We keep hearing from hobby turners who buy a bench-top lathe and then have no decent bench for it. I want a floor stand for those lathes, adjustable for height and for the length of the lathe. They weigh 30 to 60 kg. With the wood and someone leaning on it, count on 90 kg. The lathe's feet should sit anywhere from 650 to 850 mm off the floor, in steps of 30 mm or less, and the spindle is about 250 mm above them. The mounting holes are 600 to 900 mm apart along the bed and 150 to 190 mm front to back. They take M8 screws, some tapped and some plain, through feet up to 12 mm thick.

It'll live in garages: damp, dusty, with floors up to 10 mm out. A 100 N shove at spindle height, from any side, mustn't tip it or bend anything, even with a 30 kg lathe on. It shouldn't walk about when a blank is out of balance. Keep it within 700 mm front to back. It goes out as a kit in one carton, 700 mm long inside and under 25 kg, and the buyer puts it together with ordinary spanners and hex keys.

We'd make 5,000 a year. It's a mid-priced product and buyers compare prices, so cost matters a good deal. We're a steel fabrication shop with no press over 200 tonnes, and we can't machine anything after it's been welded.

# The design

**What the stand has to resist**

The 90 kg load is 883 N; I rate the stand at 1,000 N. Shared evenly, that is 500 N per end and 250 N per foot. On a bad floor it can rock on two diagonal feet, which with the stand's own 230 N then carry 615 N each. I size each foot, arm and column joint for that.

The shove decides how far apart the feet must be. At the top setting with the feet run out, the lathe's feet are 888 mm up and the spindle 1,138 mm. So 100 N gives 114 N·m at the floor.

**Two uprights and one beam**

A rigid table for holes 900 mm apart cannot go into a 700 mm carton. I use two uprights, each with its own base and slotted platform, tied by a telescoping beam. Everything bolts together from eight weldments. The longest is the base, at 604 mm.

A second beam lower down would stiffen the frame lengthwise. Its tubes alone add 3.8 kg to a stand of 23.2 kg, which breaks the 25 kg limit. One beam has to do it.

**Feet outside the lathe's screws**

A straight crossbar under each column is the simplest base. But the outer lathe screws stand 50 mm outside the column's axis, so the load would hang outside the feet. I splay the arms by 21 degrees, which puts the feet 74.5 mm outside the axis. The price is two mitred joints per base, all cut at 10.5 degrees.

Front to back, the feet are 538 mm apart. A 30 kg lathe on the 23.2 kg stand gives 522 N × 0.269 m = 140 N·m against tipping, or a 123 N shove at the spindle, if the lathe's weight is centred.

The base is 50 mm square tube with a 2.5 mm wall. With 615 N on one foot, the section through the nearer column bolt sees 615 × 222 mm = 137 N·m, about 27 MPa.

**Height: a fork on a column**

A tube sliding in a tube would also give the height. It needs play to slide, and a cross bolt hardly closes a closed tube. Instead, two 5 mm straps straddle a 50 × 50 × 3 mm column, joined on the inner side only by a web. The outer side is open, so the nuts spring the straps onto the column.

The straps have twelve holes at 25.4 mm and the column three. Two M10 bolts go through the column's first and third holes at ten settings. The eleventh and highest uses the first and second. With the feet in, the plates stand at 622 to 876 mm.

The web is 170 mm long. At the lowest setting it ends 4 mm above the beam's flange, so it can hardly grow.

**Length: stepless, because lathe holes fall anywhere**

Pinned beam holes would leave gaps, since the 10 mm slots forgive only 1 mm each way around an M8 screw. So a 40 mm tube slides in a 50 mm tube with a 41 mm bore, and three M10 wing screws near the mouth, the lock bolts, hold it. The lower bolt lifts the inner tube against the top wall; the other two squeeze it from the sides.

The outer slots cover 597 to 902 mm. At 902 mm the tubes still overlap by 117 mm. The inner tube meeting the far flange ends the inward travel.

Outward, the tubes alone would let the beam be pulled right out, and each half would then fall over. So a 6 mm rod on the inner beam's flange runs through a tab under the outer beam, and a nut on the rod's end meets the tab at 902 mm, however slack the lock bolts are.

The lock bolts sit 50 mm in from the mouth. At 597 mm the mouth is 9 mm from the far flange, whose bolts stick out 20 mm. The lower one's wings reach 25.5 mm, so any closer than 25.5 + 20 - 9 = 36.5 mm they would foul those bolts.

A second row of slots lies over the columns. It puts the load straight above them and also takes holes down to 497 mm apart.

**The beam's joint to the column**

The feet stand outside the load, so the weight tilts the uprights' tops inward and pulls the beam joint open at the bottom. The 8 mm flange therefore hangs below the beam, with both bolts there. That also leaves the space above free for the web.

A lengthwise shove can open the joint at the top: 114 / 2 = 57 N·m per end, if both ends share it. Through the upper bolt hole the flange has 39.5 × 8² / 6 = 421 mm³, so it sees 135 MPa against a yield of 235 MPa. This is the place in the frame that I find most highly stressed by any load.

**Bolts through hollow tube**

The frame bolts need about 7.5 kN each, which takes 15 N·m. I allow another 10 N·m for the drag of their self-locking nuts, so they are tightened to 25 N·m. I estimate that a bare wall collapses at about 12 kN. A buyer's ordinary spanner easily gets there, at 15 × 12 / 7.5 = 24 N·m once a nut's drag has worn off.

So a steel sleeve runs through the tube at every frame bolt hole, though that means fourteen more pieces and more welding. It is 16 mm across with a 10.5 mm bore, which leaves 114 mm². At 50 N·m, or 25 kN, it sees 219 MPa against a yield of 235 MPa, which is too close on an assumed friction. Large 30 mm washers under the base reach past the sleeves onto the thin wall.

No sleeve can back the inner tube where it slides past the lock bolts, and these must stop at 10 N·m. That is why they have wings in place of hexagon heads. I reckon that a hand gives 4 N·m, or 2 kN each. At a friction of 0.15 the four places where the inner tube is pinched then hold 4 × 0.15 × 2 = 1.2 kN against sliding.

**Floor and vibration**

Each corner has an M12 screw in a weld nut under the arm, turned from above and locked by a nut. It travels 12 mm. Its shoulder bears on a steel plate over a rubber foot, which damps shaking. A washer and circlip keep the foot on when the stand is lifted.

**Making 5,000 a year**

- All frame pieces are mild steel S235.
- Tubes are sawn and drilled in jigs. Holes stay on the flats.
- Sleeves are sawn from 16 × 3 mm tube, chamfered at both ends for the weld and drilled out to 10.5 mm, then welded in over a copper pin that keeps the bore true. Their beads are dressed flush.
- The stop's rod is cut from 6 mm bar and threaded at one end.
- Flanges and foot plates are pierced and blanked, end caps just blanked; straps and the stop's tab are punched and cropped, webs just cropped. The beam flange needs the most force, about 465 × 8 mm × 400 MPa = 1.5 MN, which a 200-tonne press can give. The dies want holes well in from the edges.
- Top plates are laser cut, since blanking them with their slots would take about 1,080 × 8 mm × 400 MPa = 3.5 MN.
- Weldments are MIG welded in jigs and powder coated. Threads and the outer beam's bore are masked, and sliding fits allow for the coat. The fork is welded on its outside only, because the column rises inside it.
- Levelling screws are cold headed and rolled, then their tips are turned. Feet are compression moulded in NBR.

Bolts, wing screws, nuts, weld nuts, washers and circlips are bought. The same M10 × 80 bolt is used at all twelve bolt places in the frame.

**Order of assembly**

1. Weld and coat the bases, columns, beams and platforms.
2. Still in the shop, since circlips need pliers, run a lock nut and washer onto each levelling screw, screw it through the base, and add plate, foot, washer and circlip.
3. Bolt the columns to the bases, then the beams to the columns.
4. Slide the beams together with the stop's rod through its tab, run the nut onto the rod to the end of its thread, and fit the lock bolts.
5. Lower the platforms on and bolt them.
6. Fit the lathe screws, level the stand and lock the feet.

**Check against the brief**

- 90 kg: to be tested for grip, welds and the tube walls under the bolts. The stresses calculated for the load are well below yield; a sleeve comes near it only if its nut is pulled to 50 N·m.
- 650 to 850 mm: met, 622 to 876 with the feet in and 634 to 888 with them out. Steps are 25.4 mm.
- Holes 600 to 900 mm apart: met, 597 to 902. Front to back 150 to 190: met, 120 to 195.
- M8 through 12 mm feet: met, up to 14 mm under a nut. Tapped feet need no nut, as the screw stands 23.4 mm above the plate.
- 100 N shove: met for tipping, which takes 123 N front to back and at least 148 N lengthwise with the lathe's weight centred, and still 100 N with it up to 90 mm off the middle. Bending isn't shown: the 135 MPa needs both ends to share the shove, and all 114 N·m at one would give 271 MPa, over yield. The split must be worked out, and the beam flange thickened if it is too uneven. Grip and welds are to be tested.
- Floor 10 mm out: met, 12 mm.
- Walking with an unbalanced blank: to be tested.
- Damp and dust: not shown. The blackened fasteners, masked threads and bare beam bore can rust; they need zinc or grease, then a test.
- Depth 700 mm: met, 604. Carton length 700 mm: met, 604.
- Under 25 kg: to be weighed. The 23.2 kg leaves 1.8 kg for weld metal, powder and the carton, and is 15% over my own goal of 20.2 kg. To reach that, 3 kg must come out, first from the top plates and columns.
- Ordinary spanners and keys: they fit, but a full pull isn't safe yet. The feet's lock nuts squeeze the bare arms, which at 12 kN collapse at 0.2 × 12 × 12 = 29 N·m. The arms need sleeves there, and the frame's sleeves a thicker wall. The shop fits the feet and their circlips. No machining after welding: met.
- Cost and 5,000 a year: not costed, nor are the welding hours worked out.

**Weak spots, still open**

- At the highest setting the bolts are one pitch apart, so a slack platform rocks 2.3 degrees each way (1 / 25.4), twice as much as elsewhere. A thirteenth hole in longer straps would cure it.
- At the lowest setting the top plate holds the fork open, and I estimate the clamp falls to 3 kN. The bolts then back it up in double shear, but 7.5 kN is needed, so the fork must have less play.
- Locking the beam at full length takes out 1 mm of play over 117 mm. That spreads the plates by up to 4 mm, and the slots forgive 2. Until the slots are widened to 12 mm and given larger washers to span them, the beam must be locked before the lathe is screwed down.
- The twelve frame bolts have self-locking nuts, since plain ones could work loose under a shaking lathe. These turn stiffly at each change of height, and must be renewed once they spin on by hand.
- The lock bolts, the lathe screws and the feet's lock nuts have no locking insert, so they need checking from time to time. The client has yet to be asked whether this and renewing the nuts will do.

**To do next**

1. Weigh the stand in its carton, cost it, and do the tests listed above.
2. Release it only when it is under 25 kg, the tests are passed and the points above are closed.

design.py (build123d, millimetres) builds the pieces and their assembly, and ends with product, the parts list, where each made piece names the folder of its shop programs.

FILE: design.py
"""Adjustable steel stand for a midi wood lathe: eight MIG weldments that bolt together."""
from math import cos, radians, sin

from build123d import *


# Ratings, and the setting as drawn
RATED_LOAD = 1000  # newtons
LENGTH_MIN, LENGTH_MAX, LENGTH = 597, 902, 848  # between the lathe's screws
STEP, STEPS, STEPS_UP = 25.4, 10, 8  # 622 to 876 high with the feet screwed in

# Stock
TUBE, INNER_TUBE, TUBE_R = 50, 40, 4
WALL, BASE_WALL, INNER_WALL = 3, 2.5, 2.5
OUTER_WALL, OUTER_R = 4.5, 6  # bought with its inner seam scarfed; the inner beam has 1 of play in it
PLATE_T, STRAP_T, CAP_T = 8, 5, 2
BOLT_HOLE = 10.5  # ISO 273 fine clearance for M10, which leaves 0.3 after coating
SLEEVE_D, SLEEVE_CHAMFER = 16, 1  # a light drive fit in the tubes; the chamfers take the beads, which are dressed flush
FLANGE_R = 5  # corners of the column and beam flanges

# Base
BASE_CLEAR = 41  # floor to the tube's underside
MIDDLE_L, ARM_L, SPLAY = 150, 232, 21
FOOT_AT = 208  # along the arm
CAP, CAP_R = 48, 3  # leaves a corner for the bead, which is dressed flush
COLUMN_FLANGE_L, BASE_BOLT_PITCH = 130, 95  # the flange ends 6 short of the mitres' seams, clear of their beads

# Column and beam
COLUMN_L = 526
COLUMN_HOLES = 3
TOP_HOLE = 22  # below the column's end
STOP_GAP = 1  # under the top plate at the lowest setting, so that the bolts always go in
BEAM_Z, OUTER_L = 422, 422
FLANGE_UP, FLANGE_DOWN = 30, 124  # from the beam's axis
BEAM_BOLT_DROPS = (56, 106)
LOCK_AT = 50  # from the outer beam's mouth; the wings clear the far flange's bolts at the least length
STOP_TAB, STOP_HOLE = 18, 8  # a square tab under the outer beam, and its hole for the stop rod
STOP_AT, STOP_Y = 5, 18  # the tab from the mouth, and the rod from the beam's middle

# Platform
STRAP_L, STRAP_W, STRAP_HOLES = 318, 51, 12
FORK_PLAY = 0.5  # a side; the nuts spring the fork's open side onto the column, but it is drawn slack
WEB_W, WEB_L = 56, 170
TOP_W, TOP_L, TOP_OUT, TOP_R = 110, 220, 19, 3  # TOP_OUT: its middle from the column's axis
SLOT_W, SLOT_OUT = 10, 50  # ISO 273 coarse clearance for M8; one row on the column's axis, one further out
MOUNT_MIN, MOUNT_MAX, MOUNT = 120, 195, 160  # between the lathe's screws, front to back

# Levelling foot
LEVEL_THREAD_L, LEVEL_PITCH = 88, 1.75
TIP_D, TIP_L, TIP_CHAMFER, THREAD_CHAMFER = 8, 12, 0.5, 1
GROOVE_D, GROOVE_W, CLIP_T = 7.6, 0.9, 0.8  # for a DIN 471 circlip 8 x 0.8
FOOT_D, FOOT_H, FOOT_R, FOOT_PLATE_T = 37, 16, 1.5, 3
FOOT_BORE, RECESS_D, RECESS_H = 8.5, 20, 11

# Standard fasteners, by thread size
M6, M8, M10, M12 = 6, 8, 10, 12
M6_PITCH, M8_PITCH, M10_PITCH = 1, 1.25, 1.5
FRAME_BOLT_L, LOCK_BOLT_L = 80, 25  # tightened to 25 Nm, of which the nuts' drag takes up to 10, and by hand
LATHE_SCREW_L = 35  # takes a lathe's foot up to 14 thick under its nut
ACROSS_FLATS = {M6: 10, M8: 13, M10: 16, M12: 18}
HEAD_H = {M8: 8, M10: 6.4, M12: 7.5}
NUT_H = {M6: 8, M8: 6.8, M10: 11.9, M12: 10.8}  # M6 and M10 are self-locking
WASHER_BORE = {M8: 8.4, M10: 10.5, M12: 13}
WASHER_D = {M8: 16, M10: 20, M12: 24}
WASHER_T = {M8: 1.6, M10: 2, M12: 2.5}
SPRING_WASHER_D, SPRING_WASHER_BORE, SPRING_WASHER_T = 14.8, 8.8, 2  # DIN 127 B, pressed flat
BASE_WASHER_D, BASE_WASHER_T = 30, 2.5  # ISO 7093 M10, which reaches past a sleeve onto the base's thin wall
WELD_NUT_AF, WELD_NUT_H = {M10: 17, M12: 19}, {M10: 8, M12: 10}  # DIN 929
PILOT_D, PILOT_H = {M10: 12.5, M12: 14.8}, {M10: 1.15, M12: 1.4}

# Sizes that follow
HALF = TUBE / 2
BASE_TOP = BASE_CLEAR + TUBE
COLUMN_X = LENGTH / 2 - SLOT_OUT
COLUMN_Z = BASE_TOP + PLATE_T
DROP = STEPS_UP * STEP + STOP_GAP  # until the top plate meets the column
TOP_Z = COLUMN_Z + COLUMN_L + DROP  # the top plate's underside
FORK = HALF + FORK_PLAY
BEAM_END = COLUMN_X - HALF - PLATE_T
INNER_L = LENGTH_MIN - 2 * (SLOT_OUT + HALF + PLATE_T)  # its end meets the far flange at the least length
INNER_RISE = HALF - OUTER_WALL - INNER_TUBE / 2  # the bottom lock bolt presses it against the top wall
STOP_NUT_AT = LENGTH_MAX - 2 * (SLOT_OUT + HALF + PLATE_T) - OUTER_L + STOP_AT + STRAP_T  # along the rod; it meets the tab at the greatest length
STOP_ROD_L = STOP_NUT_AT + NUT_H[M6] + 3
SHOULDER_Z = FOOT_H + FOOT_PLATE_T
GROOVE_AT = FOOT_PLATE_T + FOOT_H - RECESS_H + WASHER_T[M8]  # below the screw's shoulder
FOOT_TRAVEL = BASE_CLEAR - WELD_NUT_H[M12] - SHOULDER_Z
FOOT_IN = FOOT_TRAVEL / LEVEL_PITCH * 360  # the foot plate meets the base nut
NUT_OFF = 12 * 360  # a height bolt's nut has left its thread
NUT_AWAY = NUT_OFF + FRAME_BOLT_L / M10_PITCH * 360  # and the bolt has been drawn back from it

# Hole patterns
BASE_BOLT_XS = (-BASE_BOLT_PITCH / 2, BASE_BOLT_PITCH / 2)
BASE_HOLE_XS = (*BASE_BOLT_XS, 0)  # the middle hole drains the column through flange and base
COLUMN_HOLE_ZS = [COLUMN_L - TOP_HOLE - n * STEP for n in range(COLUMN_HOLES)]
BEAM_HOLE_ZS = [BEAM_Z - COLUMN_Z - drop for drop in BEAM_BOLT_DROPS]
STRAP_HOLE_XS = [TOP_HOLE + STOP_GAP + n * STEP for n in range(STRAP_HOLES)]
SLOT_TRAVEL = (MOUNT_MAX - MOUNT_MIN) / 2
SLOT_RANGE = [(MOUNT_MIN - MOUNT - SLOT_W + M8) / 2, (MOUNT_MAX - MOUNT + SLOT_W - M8) / 2]  # of a screw, from where it stands
SLOT_CENTRES = [(x - TOP_OUT, y * (MOUNT_MIN + SLOT_TRAVEL) / 2) for x in (0, SLOT_OUT) for y in (-1, 1)]
UP, DOWN, FRONT, BACK, RIGHT, LEFT = (0, 0, 1), (0, 0, -1), (0, -1, 0), (0, 1, 0), (1, 0, 0), (-1, 0, 0)
LOCK_SIDES = [FRONT, DOWN, BACK]

ON_Z = (Align.CENTER, Align.CENTER, Align.MIN)
UNDER_Z = (Align.CENTER, Align.CENTER, Align.MAX)


def tube_section(size, wall, radius=TUBE_R):
    with BuildSketch() as section:
        RectangleRounded(size, size, radius)
        RectangleRounded(size - 2 * wall, size - 2 * wall, radius - wall, mode=Mode.SUBTRACT)
    return section.sketch


def make_base_middle():
    with BuildPart() as middle:
        with BuildSketch(Plane.YZ):
            add(tube_section(TUBE, BASE_WALL))
        extrude(amount=MIDDLE_L, both=True)
        for end in (-1, 1):  # mitres
            split(bisect_by=Plane((end * MIDDLE_L / 2, 0, 0), z_dir=(end * cos(radians(SPLAY / 2)), sin(radians(SPLAY / 2)), 0)), keep=Keep.BOTTOM)
        with Locations([(x, 0) for x in BASE_BOLT_XS]):
            Hole(SLEEVE_D / 2)
        Hole(BOLT_HOLE / 2)  # the drain
    return middle.part


def make_base_arm():
    with BuildPart() as arm:
        with BuildSketch(Plane.YZ):
            add(tube_section(TUBE, BASE_WALL))
        extrude(amount=ARM_L, both=True)
        split(bisect_by=Plane((0, 0, 0), z_dir=(cos(radians(SPLAY / 2)), -sin(radians(SPLAY / 2)), 0)))  # mitre
        with Locations((FOOT_AT, 0)):
            Hole(PILOT_D[M12] / 2)
    return arm.part


def make_end_cap():
    with BuildPart() as cap:
        with BuildSketch():
            RectangleRounded(CAP, CAP, CAP_R)
        extrude(amount=CAP_T)
    return cap.part


def make_column():
    with BuildPart() as column:
        with BuildSketch():
            add(tube_section(TUBE, WALL))
        extrude(amount=COLUMN_L)
        with Locations([Plane((0, 0, z), z_dir=FRONT) for z in COLUMN_HOLE_ZS]):
            Hole(SLEEVE_D / 2)
        with Locations([Plane((0, 0, z), z_dir=RIGHT) for z in BEAM_HOLE_ZS]):
            Hole(SLEEVE_D / 2)
    return column.part


def make_sleeve():
    with BuildPart() as sleeve:
        Cylinder(SLEEVE_D / 2, TUBE, align=UNDER_Z)
        chamfer(sleeve.edges().filter_by(GeomType.CIRCLE), SLEEVE_CHAMFER)
        Hole(BOLT_HOLE / 2)
    return sleeve.part


def flat_bar(start, end, width, thickness, hole_xs=(), corner_r=0):
    with BuildPart() as bar:
        with BuildSketch():
            with Locations(((start + end) / 2, 0)):
                Rectangle(end - start, width)
        extrude(amount=thickness)
        if corner_r:
            fillet(bar.edges().filter_by(Axis.Z), corner_r)
        if hole_xs:
            with Locations([(x, 0) for x in hole_xs]):
                Hole(BOLT_HOLE / 2)
    return bar.part


def make_column_flange():
    return flat_bar(-COLUMN_FLANGE_L / 2, COLUMN_FLANGE_L / 2, TUBE, PLATE_T, BASE_HOLE_XS, FLANGE_R)


def make_beam_flange():
    return flat_bar(-FLANGE_UP, FLANGE_DOWN, TUBE, PLATE_T, BEAM_BOLT_DROPS, FLANGE_R)


def make_strap():
    return flat_bar(0, STRAP_L, STRAP_W, STRAP_T, STRAP_HOLE_XS)


def make_web():
    return flat_bar(0, WEB_L, WEB_W, STRAP_T)


def make_top_plate():
    with BuildPart() as plate:
        with BuildSketch():
            RectangleRounded(TOP_W, TOP_L, TOP_R)
            with Locations(SLOT_CENTRES):
                SlotCenterToCenter(SLOT_TRAVEL, SLOT_W, rotation=90, mode=Mode.SUBTRACT)
        extrude(amount=PLATE_T)
    return plate.part


def make_inner_beam():
    with BuildPart() as beam:
        with BuildSketch(Plane.YZ):
            add(tube_section(INNER_TUBE, INNER_WALL))
        extrude(amount=INNER_L)
    return beam.part


def make_outer_beam():
    with BuildPart() as beam:
        with BuildSketch(Plane.YZ):
            add(tube_section(TUBE, OUTER_WALL, OUTER_R))
        extrude(amount=OUTER_L)
        with Locations([Plane((LOCK_AT, 0, 0), z_dir=side).offset(HALF) for side in LOCK_SIDES]):
            Hole(PILOT_D[M10] / 2, 2 * OUTER_WALL)
    return beam.part


def make_stop_tab():
    with BuildPart() as tab:
        Box(STOP_TAB, STOP_TAB, STRAP_T, align=ON_Z)
        Hole(STOP_HOLE / 2)
    return tab.part


def make_stop_rod():
    with BuildPart() as rod:
        Cylinder(M6 / 2, STOP_ROD_L, align=ON_Z)
        chamfer(rod.edges().sort_by(Axis.Z)[-1], 0.6)
    return rod.part


def hexagon(across_flats, height):
    """A bolt's head or a nut's blank, its corners chamfered."""
    with BuildPart() as blank:
        Cylinder(0.6 * across_flats, height, align=ON_Z)
        chamfer(blank.edges().filter_by(GeomType.CIRCLE), 0.06 * across_flats, 0.11 * across_flats, reference=blank.faces().filter_by(GeomType.CYLINDER)[0])
        with BuildSketch():
            RegularPolygon(across_flats / 2, 6, major_radius=False)
        extrude(amount=height, mode=Mode.INTERSECT)
    return blank.part


def make_levelling_screw():
    with BuildPart() as screw:
        add(hexagon(ACROSS_FLATS[M12], HEAD_H[M12]))
        Cylinder(M12 / 2, LEVEL_THREAD_L, align=UNDER_Z)
        chamfer(screw.edges().sort_by(Axis.Z)[0], THREAD_CHAMFER)
        with Locations((0, 0, -LEVEL_THREAD_L)):
            Cylinder(TIP_D / 2, TIP_L, align=UNDER_Z)
        chamfer(screw.edges().sort_by(Axis.Z)[0], TIP_CHAMFER)
        with BuildSketch(Plane.XY.offset(-LEVEL_THREAD_L - GROOVE_AT)):
            Circle(TIP_D)
            Circle(GROOVE_D / 2, mode=Mode.SUBTRACT)
        extrude(amount=-GROOVE_W, mode=Mode.SUBTRACT)
    return screw.part


def make_foot():
    with BuildPart() as foot:
        Cylinder(FOOT_D / 2, FOOT_H, align=ON_Z)
        fillet(foot.edges().sort_by(Axis.Z)[0], FOOT_R)
        Cylinder(RECESS_D / 2, RECESS_H, align=ON_Z, mode=Mode.SUBTRACT)
        fillet(foot.edges().filter_by(GeomType.CIRCLE).filter_by(lambda edge: edge.radius == RECESS_D / 2), FOOT_R)
        Hole(FOOT_BORE / 2)
    return foot.part


def ring(outside, bore, thickness):
    with BuildPart() as disc:
        Cylinder(outside / 2, thickness, align=ON_Z)
        Hole(bore / 2)
    return disc.part


def make_foot_plate():
    return ring(FOOT_D, FOOT_BORE, FOOT_PLATE_T)


def make_washer(size):
    return ring(WASHER_D[size], WASHER_BORE[size], WASHER_T[size])


def make_base_washer():
    return ring(BASE_WASHER_D, WASHER_BORE[M10], BASE_WASHER_T)


def make_bolt(size, length):
    with BuildPart() as bolt:
        add(hexagon(ACROSS_FLATS[size], HEAD_H[size]))
        Cylinder(size / 2, length, align=UNDER_Z)
        chamfer(bolt.edges().sort_by(Axis.Z)[0], 0.6)
    return bolt.part


def make_wing_screw():
    with BuildPart() as screw:
        Cylinder(10, 12, align=ON_Z)
        Cylinder(M10 / 2, LOCK_BOLT_L, align=UNDER_Z)
        chamfer(screw.edges().sort_by(Axis.Z)[0], 0.6)
        with BuildSketch(Plane.XZ):
            with Locations((-15.75, 14.5), (15.75, 14.5)):
                RectangleRounded(19.5, 21, 5)  # wings, 51 across
        extrude(amount=2, both=True)
    return screw.part


def make_nut(size):
    with BuildPart() as nut:
        add(hexagon(ACROSS_FLATS[size], NUT_H[size]))
        Hole(size / 2)
    return nut.part


def make_weld_nut(size):
    with BuildPart() as nut:
        add(hexagon(WELD_NUT_AF[size], WELD_NUT_H[size]))
        Cylinder(PILOT_D[size] / 2 - 0.05, PILOT_H[size], align=UNDER_Z)
        Hole(size / 2)
    return nut.part


def make_lathe_screw():
    with BuildPart() as screw:
        Cylinder(ACROSS_FLATS[M8] / 2, HEAD_H[M8], align=ON_Z)
        Cylinder(M8 / 2, LATHE_SCREW_L, align=UNDER_Z)
        rims = screw.edges().sort_by(Axis.Z)
        chamfer([rims.first, rims.last], 0.6)
        with BuildSketch(Plane.XY.offset(HEAD_H[M8])):
            RegularPolygon(3, 6, major_radius=False)  # for a 6 mm key
        extrude(amount=-4.4, mode=Mode.SUBTRACT)
    return screw.part


def make_spring_washer():
    with BuildPart() as washer:
        add(ring(SPRING_WASHER_D, SPRING_WASHER_BORE, SPRING_WASHER_T))
        with Locations(Location((SPRING_WASHER_D / 2, 0, 1), (30, 0, 0))):  # the slanting split
            Box(SPRING_WASHER_D / 2, 0.5, 8, mode=Mode.SUBTRACT)
    return washer.part


def make_circlip():
    with BuildPart() as clip:
        with BuildSketch():
            with Locations((0, 0.3)):
                Circle(5)
            with Locations((0, -4.6)):
                RectangleRounded(6.6, 4.6, 1)  # lugs
            Circle(GROOVE_D / 2, mode=Mode.SUBTRACT)
            Rectangle(1.8, 8, align=(Align.CENTER, Align.MAX), mode=Mode.SUBTRACT)
            with Locations((-2.1, -5.4), (2.1, -5.4)):
                Circle(0.6, mode=Mode.SUBTRACT)  # for the pliers
        extrude(amount=CLIP_T)
    return clip.part


def facing(origin, z_dir, x_dir=RIGHT):
    return Location(Plane(origin, x_dir, z_dir))


def way(place, axis=UP):
    """A place's own axis in the stand's frame."""
    return [round(v, 6) for v in (place * Pos(axis)).position - place.position]


def copies(names, numbers):
    return [f"{name}-{n}" for name in names for n in numbers]


def nut_washers(numbers):
    return [f"Base washer-{n}" if n <= 4 else f"Frame washer-{n + 8}" for n in numbers]


def put(what, direction=UP, travel=30):
    return {"put": what if isinstance(what, list) else [what], "from": list(direction), "travel": travel}


def bolting(numbers, heads):
    """Washers and bolts from the heads' side, then washers and nuts from the other."""
    head = heads[numbers[0] - 1]
    return [put(copies(["Frame washer"], numbers), way(head)), put(copies(["Frame bolt"], numbers), way(head), 90),
            put(nut_washers(numbers), way(head, DOWN)), put(copies(["Frame nut"], numbers), way(head, DOWN))]


def unbolted(nut_turn, bolt_pull, numbers=range(9, 13)):
    return {f"nut {n}": nut_turn for n in numbers} | {f"bolt {n}": bolt_pull for n in numbers}


def joint(name, kind, on, place, **more):
    """Moves the body of the same name about or along the place's z axis."""
    return {"name": name, "type": kind, "on": on, "moves": name, "at": list(place.position), "axis": way(place), **more}


if __name__ == "__main__":
    # The right upright comes first, then the left; on each, x points outward.
    uprights = [Pos(COLUMN_X, 0, 0), Pos(-COLUMN_X, 0, 0) * Rot(0, 0, 180)]
    middles = [u * Pos(0, 0, BASE_CLEAR + HALF) * Rot(0, 0, -90) for u in uprights]
    arms = [m * Rot(0, flip, 0) * Pos(MIDDLE_L / 2, 0, 0) * Rot(0, 0, SPLAY) for m in middles for flip in (0, 180)]
    feet = [Pos((a * Pos(FOOT_AT, 0, 0)).position - (0, 0, BASE_CLEAR + HALF)) for a in arms]
    tops = [u * Pos(0, 0, TOP_Z) for u in uprights]
    straps = [t * facing((0, y * FORK, 0), (0, y, 0), DOWN) for t in tops for y in (-1, 1)]
    mounts = [t * facing((SLOT_OUT, y * MOUNT / 2, 0), DOWN, (0, y, 0)) for t in tops for y in (-1, 1)]
    mouth = Pos(BEAM_END - OUTER_L, 0, BEAM_Z)
    weld_nuts = [mouth * facing((LOCK_AT, 0, 0), side) * Pos(0, 0, HALF) for side in LOCK_SIDES]
    lock_bolts = [mouth * facing((LOCK_AT, 0, 0), side) * Pos(0, 0, INNER_TUBE / 2 + side[2] * INNER_RISE + LOCK_BOLT_L) for side in LOCK_SIDES]
    # Bolt places: the face under the head's washer, and the grip. 1 to 4 hold the bases, 5 to 8 the beam, 9 to 12 the platforms.
    bolts = [(u * Pos(0, y, COLUMN_Z), PLATE_T + TUBE) for u in uprights for y in BASE_BOLT_XS]
    bolts += [(u * facing((HALF, 0, COLUMN_Z + z), RIGHT, UP), PLATE_T + TUBE) for u in uprights for z in BEAM_HOLE_ZS]
    bolts += [(facing((x, FORK + STRAP_T, COLUMN_Z + z), BACK), 2 * (FORK + STRAP_T)) for x in (COLUMN_X, -COLUMN_X) for z in COLUMN_HOLE_ZS[::2]]
    heads = [place for place, grip in bolts]
    # Sleeves 1 to 8 go with bolts 1 to 8; 9 to 11 and 12 to 14 line the columns' height holes.
    sleeves = [place * Pos(0, 0, -PLATE_T) for place in heads[:4]] + heads[4:8]
    sleeves += [facing((x, HALF, COLUMN_Z + z), BACK) for x in (COLUMN_X, -COLUMN_X) for z in COLUMN_HOLE_ZS]
    stop_rod = facing((-BEAM_END, STOP_Y, BEAM_Z - HALF - STOP_TAB / 2), RIGHT, UP)
    # Frame washers 1 to 12 lie under the heads, 13 to 20 under nuts 5 to 12.
    tails = [place * Pos(0, 0, -grip) * Rot(180, 0, 0) for place, grip in bolts]
    nuts = [place * Pos(0, 0, BASE_WASHER_T if n <= 4 else WASHER_T[M10]) for n, place in enumerate(tails, 1)]

    assembly = Compound(children=[
        *[m * make_base_middle() for m in middles],  # Base middle
        *[a * make_base_arm() for a in arms],  # Base arm
        *[a * facing((ARM_L, 0, 0), RIGHT, UP) * make_end_cap() for a in arms],  # End cap
        *[f * facing((0, 0, BASE_CLEAR), DOWN) * make_weld_nut(M12) for f in feet],  # Base nut
        *[m * Pos(0, 0, HALF) * make_column_flange() for m in middles],  # Column flange
        *[u * Pos(0, 0, COLUMN_Z) * make_column() for u in uprights],  # Column
        *[s * make_sleeve() for s in sleeves],  # Sleeve
        *[u * facing((-HALF, 0, BEAM_Z), LEFT, DOWN) * make_beam_flange() for u in uprights],  # Beam flange
        mouth * make_outer_beam(),  # Outer beam-1
        Pos(-BEAM_END, 0, BEAM_Z + INNER_RISE) * make_inner_beam(),  # Inner beam-1
        mouth * facing((STOP_AT, STOP_Y, -HALF - STOP_TAB / 2), RIGHT, UP) * make_stop_tab(),  # Stop tab-1
        stop_rod * make_stop_rod(),  # Stop rod-1
        stop_rod * Pos(0, 0, STOP_NUT_AT) * make_nut(M6),  # Stop nut-1
        *[p * make_weld_nut(M10) for p in weld_nuts],  # Weld nut
        *[p * make_wing_screw() for p in lock_bolts],  # Lock bolt
        *[t * Pos(TOP_OUT, 0, 0) * make_top_plate() for t in tops],  # Top plate
        *[s * make_strap() for s in straps],  # Strap
        *[t * facing((-STRAP_W / 2, 0, 0), LEFT, DOWN) * make_web() for t in tops],  # Web
        *[p * Pos(0, 0, WASHER_T[M10]) * make_bolt(M10, FRAME_BOLT_L) for p in heads],  # Frame bolt
        *[p * make_washer(M10) for p in heads + tails[4:]],  # Frame washer
        *[p * make_base_washer() for p in tails[:4]],  # Base washer
        *[p * make_nut(M10) for p in nuts],  # Frame nut
        *[f * Pos(0, 0, SHOULDER_Z + LEVEL_THREAD_L) * make_levelling_screw() for f in feet],  # Levelling screw
        *[f * Pos(0, 0, BASE_TOP + WASHER_T[M12]) * make_nut(M12) for f in feet],  # Lock nut
        *[f * Pos(0, 0, BASE_TOP) * make_washer(M12) for f in feet],  # Lock nut washer
        *[f * Pos(0, 0, FOOT_H) * make_foot_plate() for f in feet],  # Foot plate
        *[f * make_foot() for f in feet],  # Foot
        *[f * Pos(0, 0, SHOULDER_Z - GROOVE_AT) * make_washer(M8) for f in feet],  # Foot washer
        *[f * Pos(0, 0, SHOULDER_Z - GROOVE_AT - CLIP_T) * make_circlip() for f in feet],  # Circlip
        *[m * make_washer(M8) for m in mounts],  # Lathe washer
        *[m * Pos(0, 0, WASHER_T[M8]) * make_spring_washer() for m in mounts],  # Spring washer
        *[m * Pos(0, 0, WASHER_T[M8] + SPRING_WASHER_T) * make_lathe_screw() for m in mounts],  # Lathe screw
        *[m * Pos(0, 0, -PLATE_T - NUT_H[M8]) * make_nut(M8) for m in mounts],  # Lathe nut
    ])

    POWDER, BLACK = "black paint", "blackened steel"
    pieces = {name: {"folder": name.lower().replace(" ", "_"), "material": "mild steel S235", "finish": POWDER}
              for name in ("Base middle", "Base arm", "End cap", "Column flange", "Column", "Beam flange", "Outer beam", "Inner beam", "Top plate", "Strap", "Web", "Sleeve", "Stop tab")}
    pieces |= {name: {"bought": f"hexagon weld nut DIN 929 M{size}, unplated", "material": "mild steel S235", "finish": POWDER, "grams": grams,
                      "threads": [{"male": False, "d": size, "pitch": pitch, "from": [0, 0, -PILOT_H[size]], "to": [0, 0, WELD_NUT_H[size]]}]}
               for name, size, pitch, grams in (("Weld nut", M10, M10_PITCH, 10), ("Base nut", M12, LEVEL_PITCH, 14))}
    pieces |= {
        "Levelling screw": {"folder": "levelling_screw", "material": "cold-heading steel C10C", "finish": BLACK,
                            "threads": [{"male": True, "d": M12, "pitch": LEVEL_PITCH, "from": [0, 0, -LEVEL_PITCH], "to": [0, 0, -LEVEL_THREAD_L]}]},
        "Stop rod": {"folder": "stop_rod", "material": "mild steel S235", "finish": POWDER,
                     "threads": [{"male": True, "d": M6, "pitch": M6_PITCH, "from": [0, 0, STOP_NUT_AT], "to": [0, 0, STOP_ROD_L]}]},
        "Lock bolt": {"bought": f"wing screw DIN 316 M10 x {LOCK_BOLT_L}", "material": "mild steel", "finish": BLACK, "grams": 50,
                      "threads": [{"male": True, "d": M10, "pitch": M10_PITCH, "from": [0, 0, 0], "to": [0, 0, -LOCK_BOLT_L]}]},
        "Foot plate": {"folder": "foot_plate", "material": "mild steel S235", "finish": BLACK},
        "Foot": {"folder": "foot", "material": "rubber NBR", "finish": "black rubber"},
        "Base washer": {"bought": "large washer ISO7093 M10, 30 x 2.5", "material": "mild steel", "finish": BLACK, "grams": 12},
        "Circlip": {"bought": "shaft circlip DIN 471 8 x 0.8, groove 7.6 x 0.9", "material": "spring steel", "finish": BLACK, "grams": 0.2, "flexible": True},
        "Spring washer": {"bought": "spring lock washer M8, DIN 127 B, 8.1 x 14.8 x 2", "material": "spring steel", "finish": BLACK, "grams": 1.6}}
    pieces |= {name: {"bought": f"self-locking nut ISO7040 M{size}, nylon insert", "material": "mild steel", "finish": BLACK, "grams": grams,
                      "threads": [{"male": False, "d": size, "pitch": pitch, "from": [0, 0, 0], "to": [0, 0, NUT_H[size]]}]}
               for name, size, pitch, grams in (("Frame nut", M10, M10_PITCH, 12), ("Stop nut", M6, M6_PITCH, 3))}
    pieces |= {name: {"bought": size, "finish": BLACK} for name, size in {
        "Frame bolt": f"ISO4017 M10x{FRAME_BOLT_L}", "Frame washer": "ISO7089 M10",
        "Lock nut": "ISO4032 M12", "Lock nut washer": "ISO7089 M12", "Foot washer": "ISO7089 M8",
        "Lathe screw": f"ISO4762 M8x{LATHE_SCREW_L}", "Lathe washer": "ISO7089 M8", "Lathe nut": "ISO4032 M8"}.items()}

    bodies, joints, welds, order = {"right upright": [], "left upright": []}, [], [], []

    # Length: a turn frees each lock bolt, then the left upright slides between its two stops.
    unlocked = {f"lock bolt {n}": 360 for n in (1, 2, 3)}
    for n, place in enumerate(lock_bolts, 1):
        bodies[f"lock bolt {n}"] = [f"Lock bolt-{n}"]
        joints += [joint(f"lock bolt {n}", "screw", "right upright", place, pitch=M10_PITCH, range=[0, 10 * 360], comes_out=True)]
    joints += [joint("left upright", "slide", "right upright", facing(mouth.position, RIGHT, UP), range=[LENGTH - LENGTH_MAX, LENGTH - LENGTH_MIN],
                     after=unlocked, holds_by=["Lock bolt-2", "Inner beam-1"])]
    stops = [{"joint": "left upright", "at": LENGTH - LENGTH_MIN, "between": ["Inner beam-1", "Beam flange-1"]},
             {"joint": "left upright", "at": LENGTH - LENGTH_MAX, "between": ["Stop nut-1", "Stop tab-1"]}]

    for k, side, beam in ((1, "right", "Outer beam-1"), (2, "left", "Inner beam-1")):
        upright, platform, pair = f"{side} upright", f"{side} platform", (2 * k - 1, 2 * k)
        outward, inward = way(uprights[k - 1], RIGHT), way(uprights[k - 1], LEFT)
        base_bolts, beam_bolts, height_bolts = ([first + n for n in pair] for first in (0, 4, 8))
        fixed_bolts = base_bolts + beam_bolts
        height_sleeves = range(6 + 3 * k, 9 + 3 * k)
        bodies[upright] += copies(["Base middle", "Column flange", "Column", "Beam flange"], [k]) + [beam]
        bodies[upright] += copies(["Base arm", "End cap", "Base nut", "Lock nut washer"], pair)
        bodies[upright] += copies(["Sleeve"], [*fixed_bolts, *height_sleeves])
        bodies[upright] += ["Stop tab-1"] if side == "right" else ["Stop rod-1", "Stop nut-1"]
        bodies[upright] += copies(["Frame bolt", "Frame nut", "Frame washer"], fixed_bolts) + nut_washers(fixed_bolts)
        bodies[platform] = copies(["Top plate", "Web"], [k]) + copies(["Strap"], pair)

        # Height: the nuts come off, the bolts come out, and the fork slides to the next holes; upward it lifts right off.
        for n in height_bolts:
            bodies[f"bolt {n}"] = copies(["Frame bolt", "Frame washer"], [n])
            bodies[f"nut {n}"] = [f"Frame nut-{n}", *nut_washers([n])]
            joints += [joint(f"bolt {n}", "slide", upright, heads[n - 1], range=[0, FRAME_BOLT_L], after={f"nut {n}": NUT_AWAY}, comes_out=True),
                       joint(f"nut {n}", "screw", f"bolt {n}", tails[n - 1], pitch=M10_PITCH, range=[0, NUT_AWAY], comes_out=True)]
        joints += [joint(platform, "slide", upright, tops[k - 1], range=[-DROP, (STEPS - STEPS_UP) * STEP], comes_out=True,
                         after=unbolted(NUT_AWAY, FRAME_BOLT_L, height_bolts), holds_by=[f"Frame bolt-{height_bolts[0]}", f"Strap-{pair[0]}"])]
        stops += [{"joint": platform, "at": -DROP, "between": [f"Top plate-{k}", f"Column-{k}"]}]

        # Levelling: half a turn, to the thread's end, frees the lock nut, the screw turns in its foot, and the nut is run down again.
        for n in pair:
            bodies[f"screw {n}"] = copies(["Levelling screw", "Circlip"], [n])
            bodies[f"lock nut {n}"] = [f"Lock nut-{n}"]
            bodies[f"foot {n}"] = copies(["Foot plate", "Foot", "Foot washer"], [n])
            joints += [joint(f"screw {n}", "screw", upright, feet[n - 1], pitch=LEVEL_PITCH, range=[0, FOOT_IN],
                             after={f"lock nut {n}": 180}, holds_by=[f"Lock nut-{n}", f"Lock nut washer-{n}"]),
                       joint(f"lock nut {n}", "screw", f"screw {n}", feet[n - 1], pitch=LEVEL_PITCH, range=[-FOOT_IN, 180], after={f"screw {n}": FOOT_IN}),
                       joint(f"foot {n}", "hinge", f"screw {n}", feet[n - 1])]

        # Mounting width: with its nut a quarter turn slack, each lathe screw slides from end to end of its slot.
        for n in pair:
            bodies[f"lathe screw {n}"] = copies(["Lathe screw", "Spring washer", "Lathe washer"], [n])
            bodies[f"lathe nut {n}"] = [f"Lathe nut-{n}"]
            joints += [joint(f"lathe screw {n}", "slide", platform, mounts[n - 1] * Rot(0, 90, 0), range=SLOT_RANGE,
                             after={f"lathe nut {n}": 90}, holds_by=[f"Lathe nut-{n}", f"Top plate-{k}"]),
                       joint(f"lathe nut {n}", "screw", f"lathe screw {n}", mounts[n - 1] * Rot(180, 0, 0), pitch=M8_PITCH, range=[0, 19 * 360], comes_out=True)]

        # MIG welds, on the fork's outside only, since the column rises inside it; the beads are left undrawn
        welds += [(f"Column-{k}", f"Column flange-{k}"), (beam, f"Beam flange-{k}"), (f"Web-{k}", f"Top plate-{k}")]
        welds += [(f"Sleeve-{n}", f"Base middle-{k}") for n in base_bolts]
        welds += [(f"Sleeve-{n}", f"Column-{k}") for n in [*beam_bolts, *height_sleeves]]
        for n in pair:
            welds += [(f"Base arm-{n}", f"Base middle-{k}"), (f"End cap-{n}", f"Base arm-{n}"), (f"Base nut-{n}", f"Base arm-{n}"),
                      (f"Strap-{n}", f"Top plate-{k}"), (f"Strap-{n}", f"Web-{k}")]

        # The four weldments of this side, each coated before anything else goes on
        order += [
            {"group": f"{side} base", "steps": [put(f"Base middle-{k}"), put(copies(["Sleeve"], base_bolts), UP, 60), *[put(f"{name}-{n}", way(arms[n - 1], RIGHT)) for name in ("Base arm", "End cap") for n in pair],
                                                put(copies(["Base nut"], pair), DOWN)]},
            {"group": f"{side} column", "steps": [put(f"Column flange-{k}"), put(f"Column-{k}"),
                                                  put(copies(["Sleeve"], beam_bolts), outward, 60), put(copies(["Sleeve"], height_sleeves), BACK, 60)]},
            {"group": f"{side} beam", "steps": [put(beam), *[put(f"Weld nut-{n}", lock_side) for n, lock_side in enumerate(LOCK_SIDES, 1) if side == "right"],
                                                put(f"Beam flange-{k}", outward),
                                                put("Stop tab-1", DOWN) if side == "right" else put("Stop rod-1", inward)]},
            {"group": platform, "steps": [put(f"Top plate-{k}"), put(copies(["Strap"], pair), DOWN), put(f"Web-{k}", inward)]}]
        for n in pair:
            order += [{"group": f"screw {n}", "steps": [put(f"Levelling screw-{n}"), put(f"Lock nut-{n}", DOWN, 100), put(f"Lock nut washer-{n}", DOWN, 100)]}]
        order += [{"group": upright, "steps": [
            put(f"@{side} base"), *[put(f"@screw {n}", UP, 100) for n in pair],
            *[put(copies([name], pair), DOWN) for name in ("Foot plate", "Foot", "Foot washer", "Circlip")],
            put(f"@{side} column"), *bolting(base_bolts, heads),
            put(f"@{side} beam", inward), *bolting(beam_bolts, heads)]}]
    welds += [(f"Weld nut-{n}", "Outer beam-1") for n in (1, 2, 3)]  # like the base nuts, on a copper plug that shields the thread
    welds += [("Stop tab-1", "Outer beam-1"), ("Stop rod-1", "Beam flange-2")]
    order += [put("@right upright"), put("@left upright", LEFT, 220), put("Stop nut-1", RIGHT, 60), *[put(f"Lock bolt-{n}", side) for n, side in enumerate(LOCK_SIDES, 1)],
              put("@right platform", UP, 140), put("@left platform", UP, 140), *bolting(range(9, 13), heads),
              *[put(copies([name], range(1, 5)), DOWN) for name in ("Lathe washer", "Spring washer", "Lathe screw")], put(copies(["Lathe nut"], range(1, 5)))]

    product = {
        "name": "Adjustable lathe stand", "yearly": 5000,
        "pieces": pieces, "bodies": bodies, "joins": [[*pair, "weld"] for pair in welds], "joints": joints, "stops": stops, "order": order,
        "carries": [{"on": ["Top plate-1", "Top plate-2"], "newtons": RATED_LOAD}],
        "spec": {"grams": 20200},  # the rated net mass, which the stand as drawn exceeds by 15%
        "show": [{"move": unlocked, "seconds": 0.4},
                 {"move": {"left upright": 200}, "seconds": 1.4},
                 {"move": dict.fromkeys(unlocked, 0), "seconds": 0.4},
                 {"move": unbolted(NUT_OFF, 0), "seconds": 0.6},
                 {"move": unbolted(NUT_AWAY, FRAME_BOLT_L), "seconds": 0.6},
                 {"move": {"right platform": -6 * STEP, "left platform": -6 * STEP}, "seconds": 1.4},
                 {"move": unbolted(NUT_OFF, 0), "seconds": 0.6},
                 {"move": unbolted(0, 0), "seconds": 0.6}]}
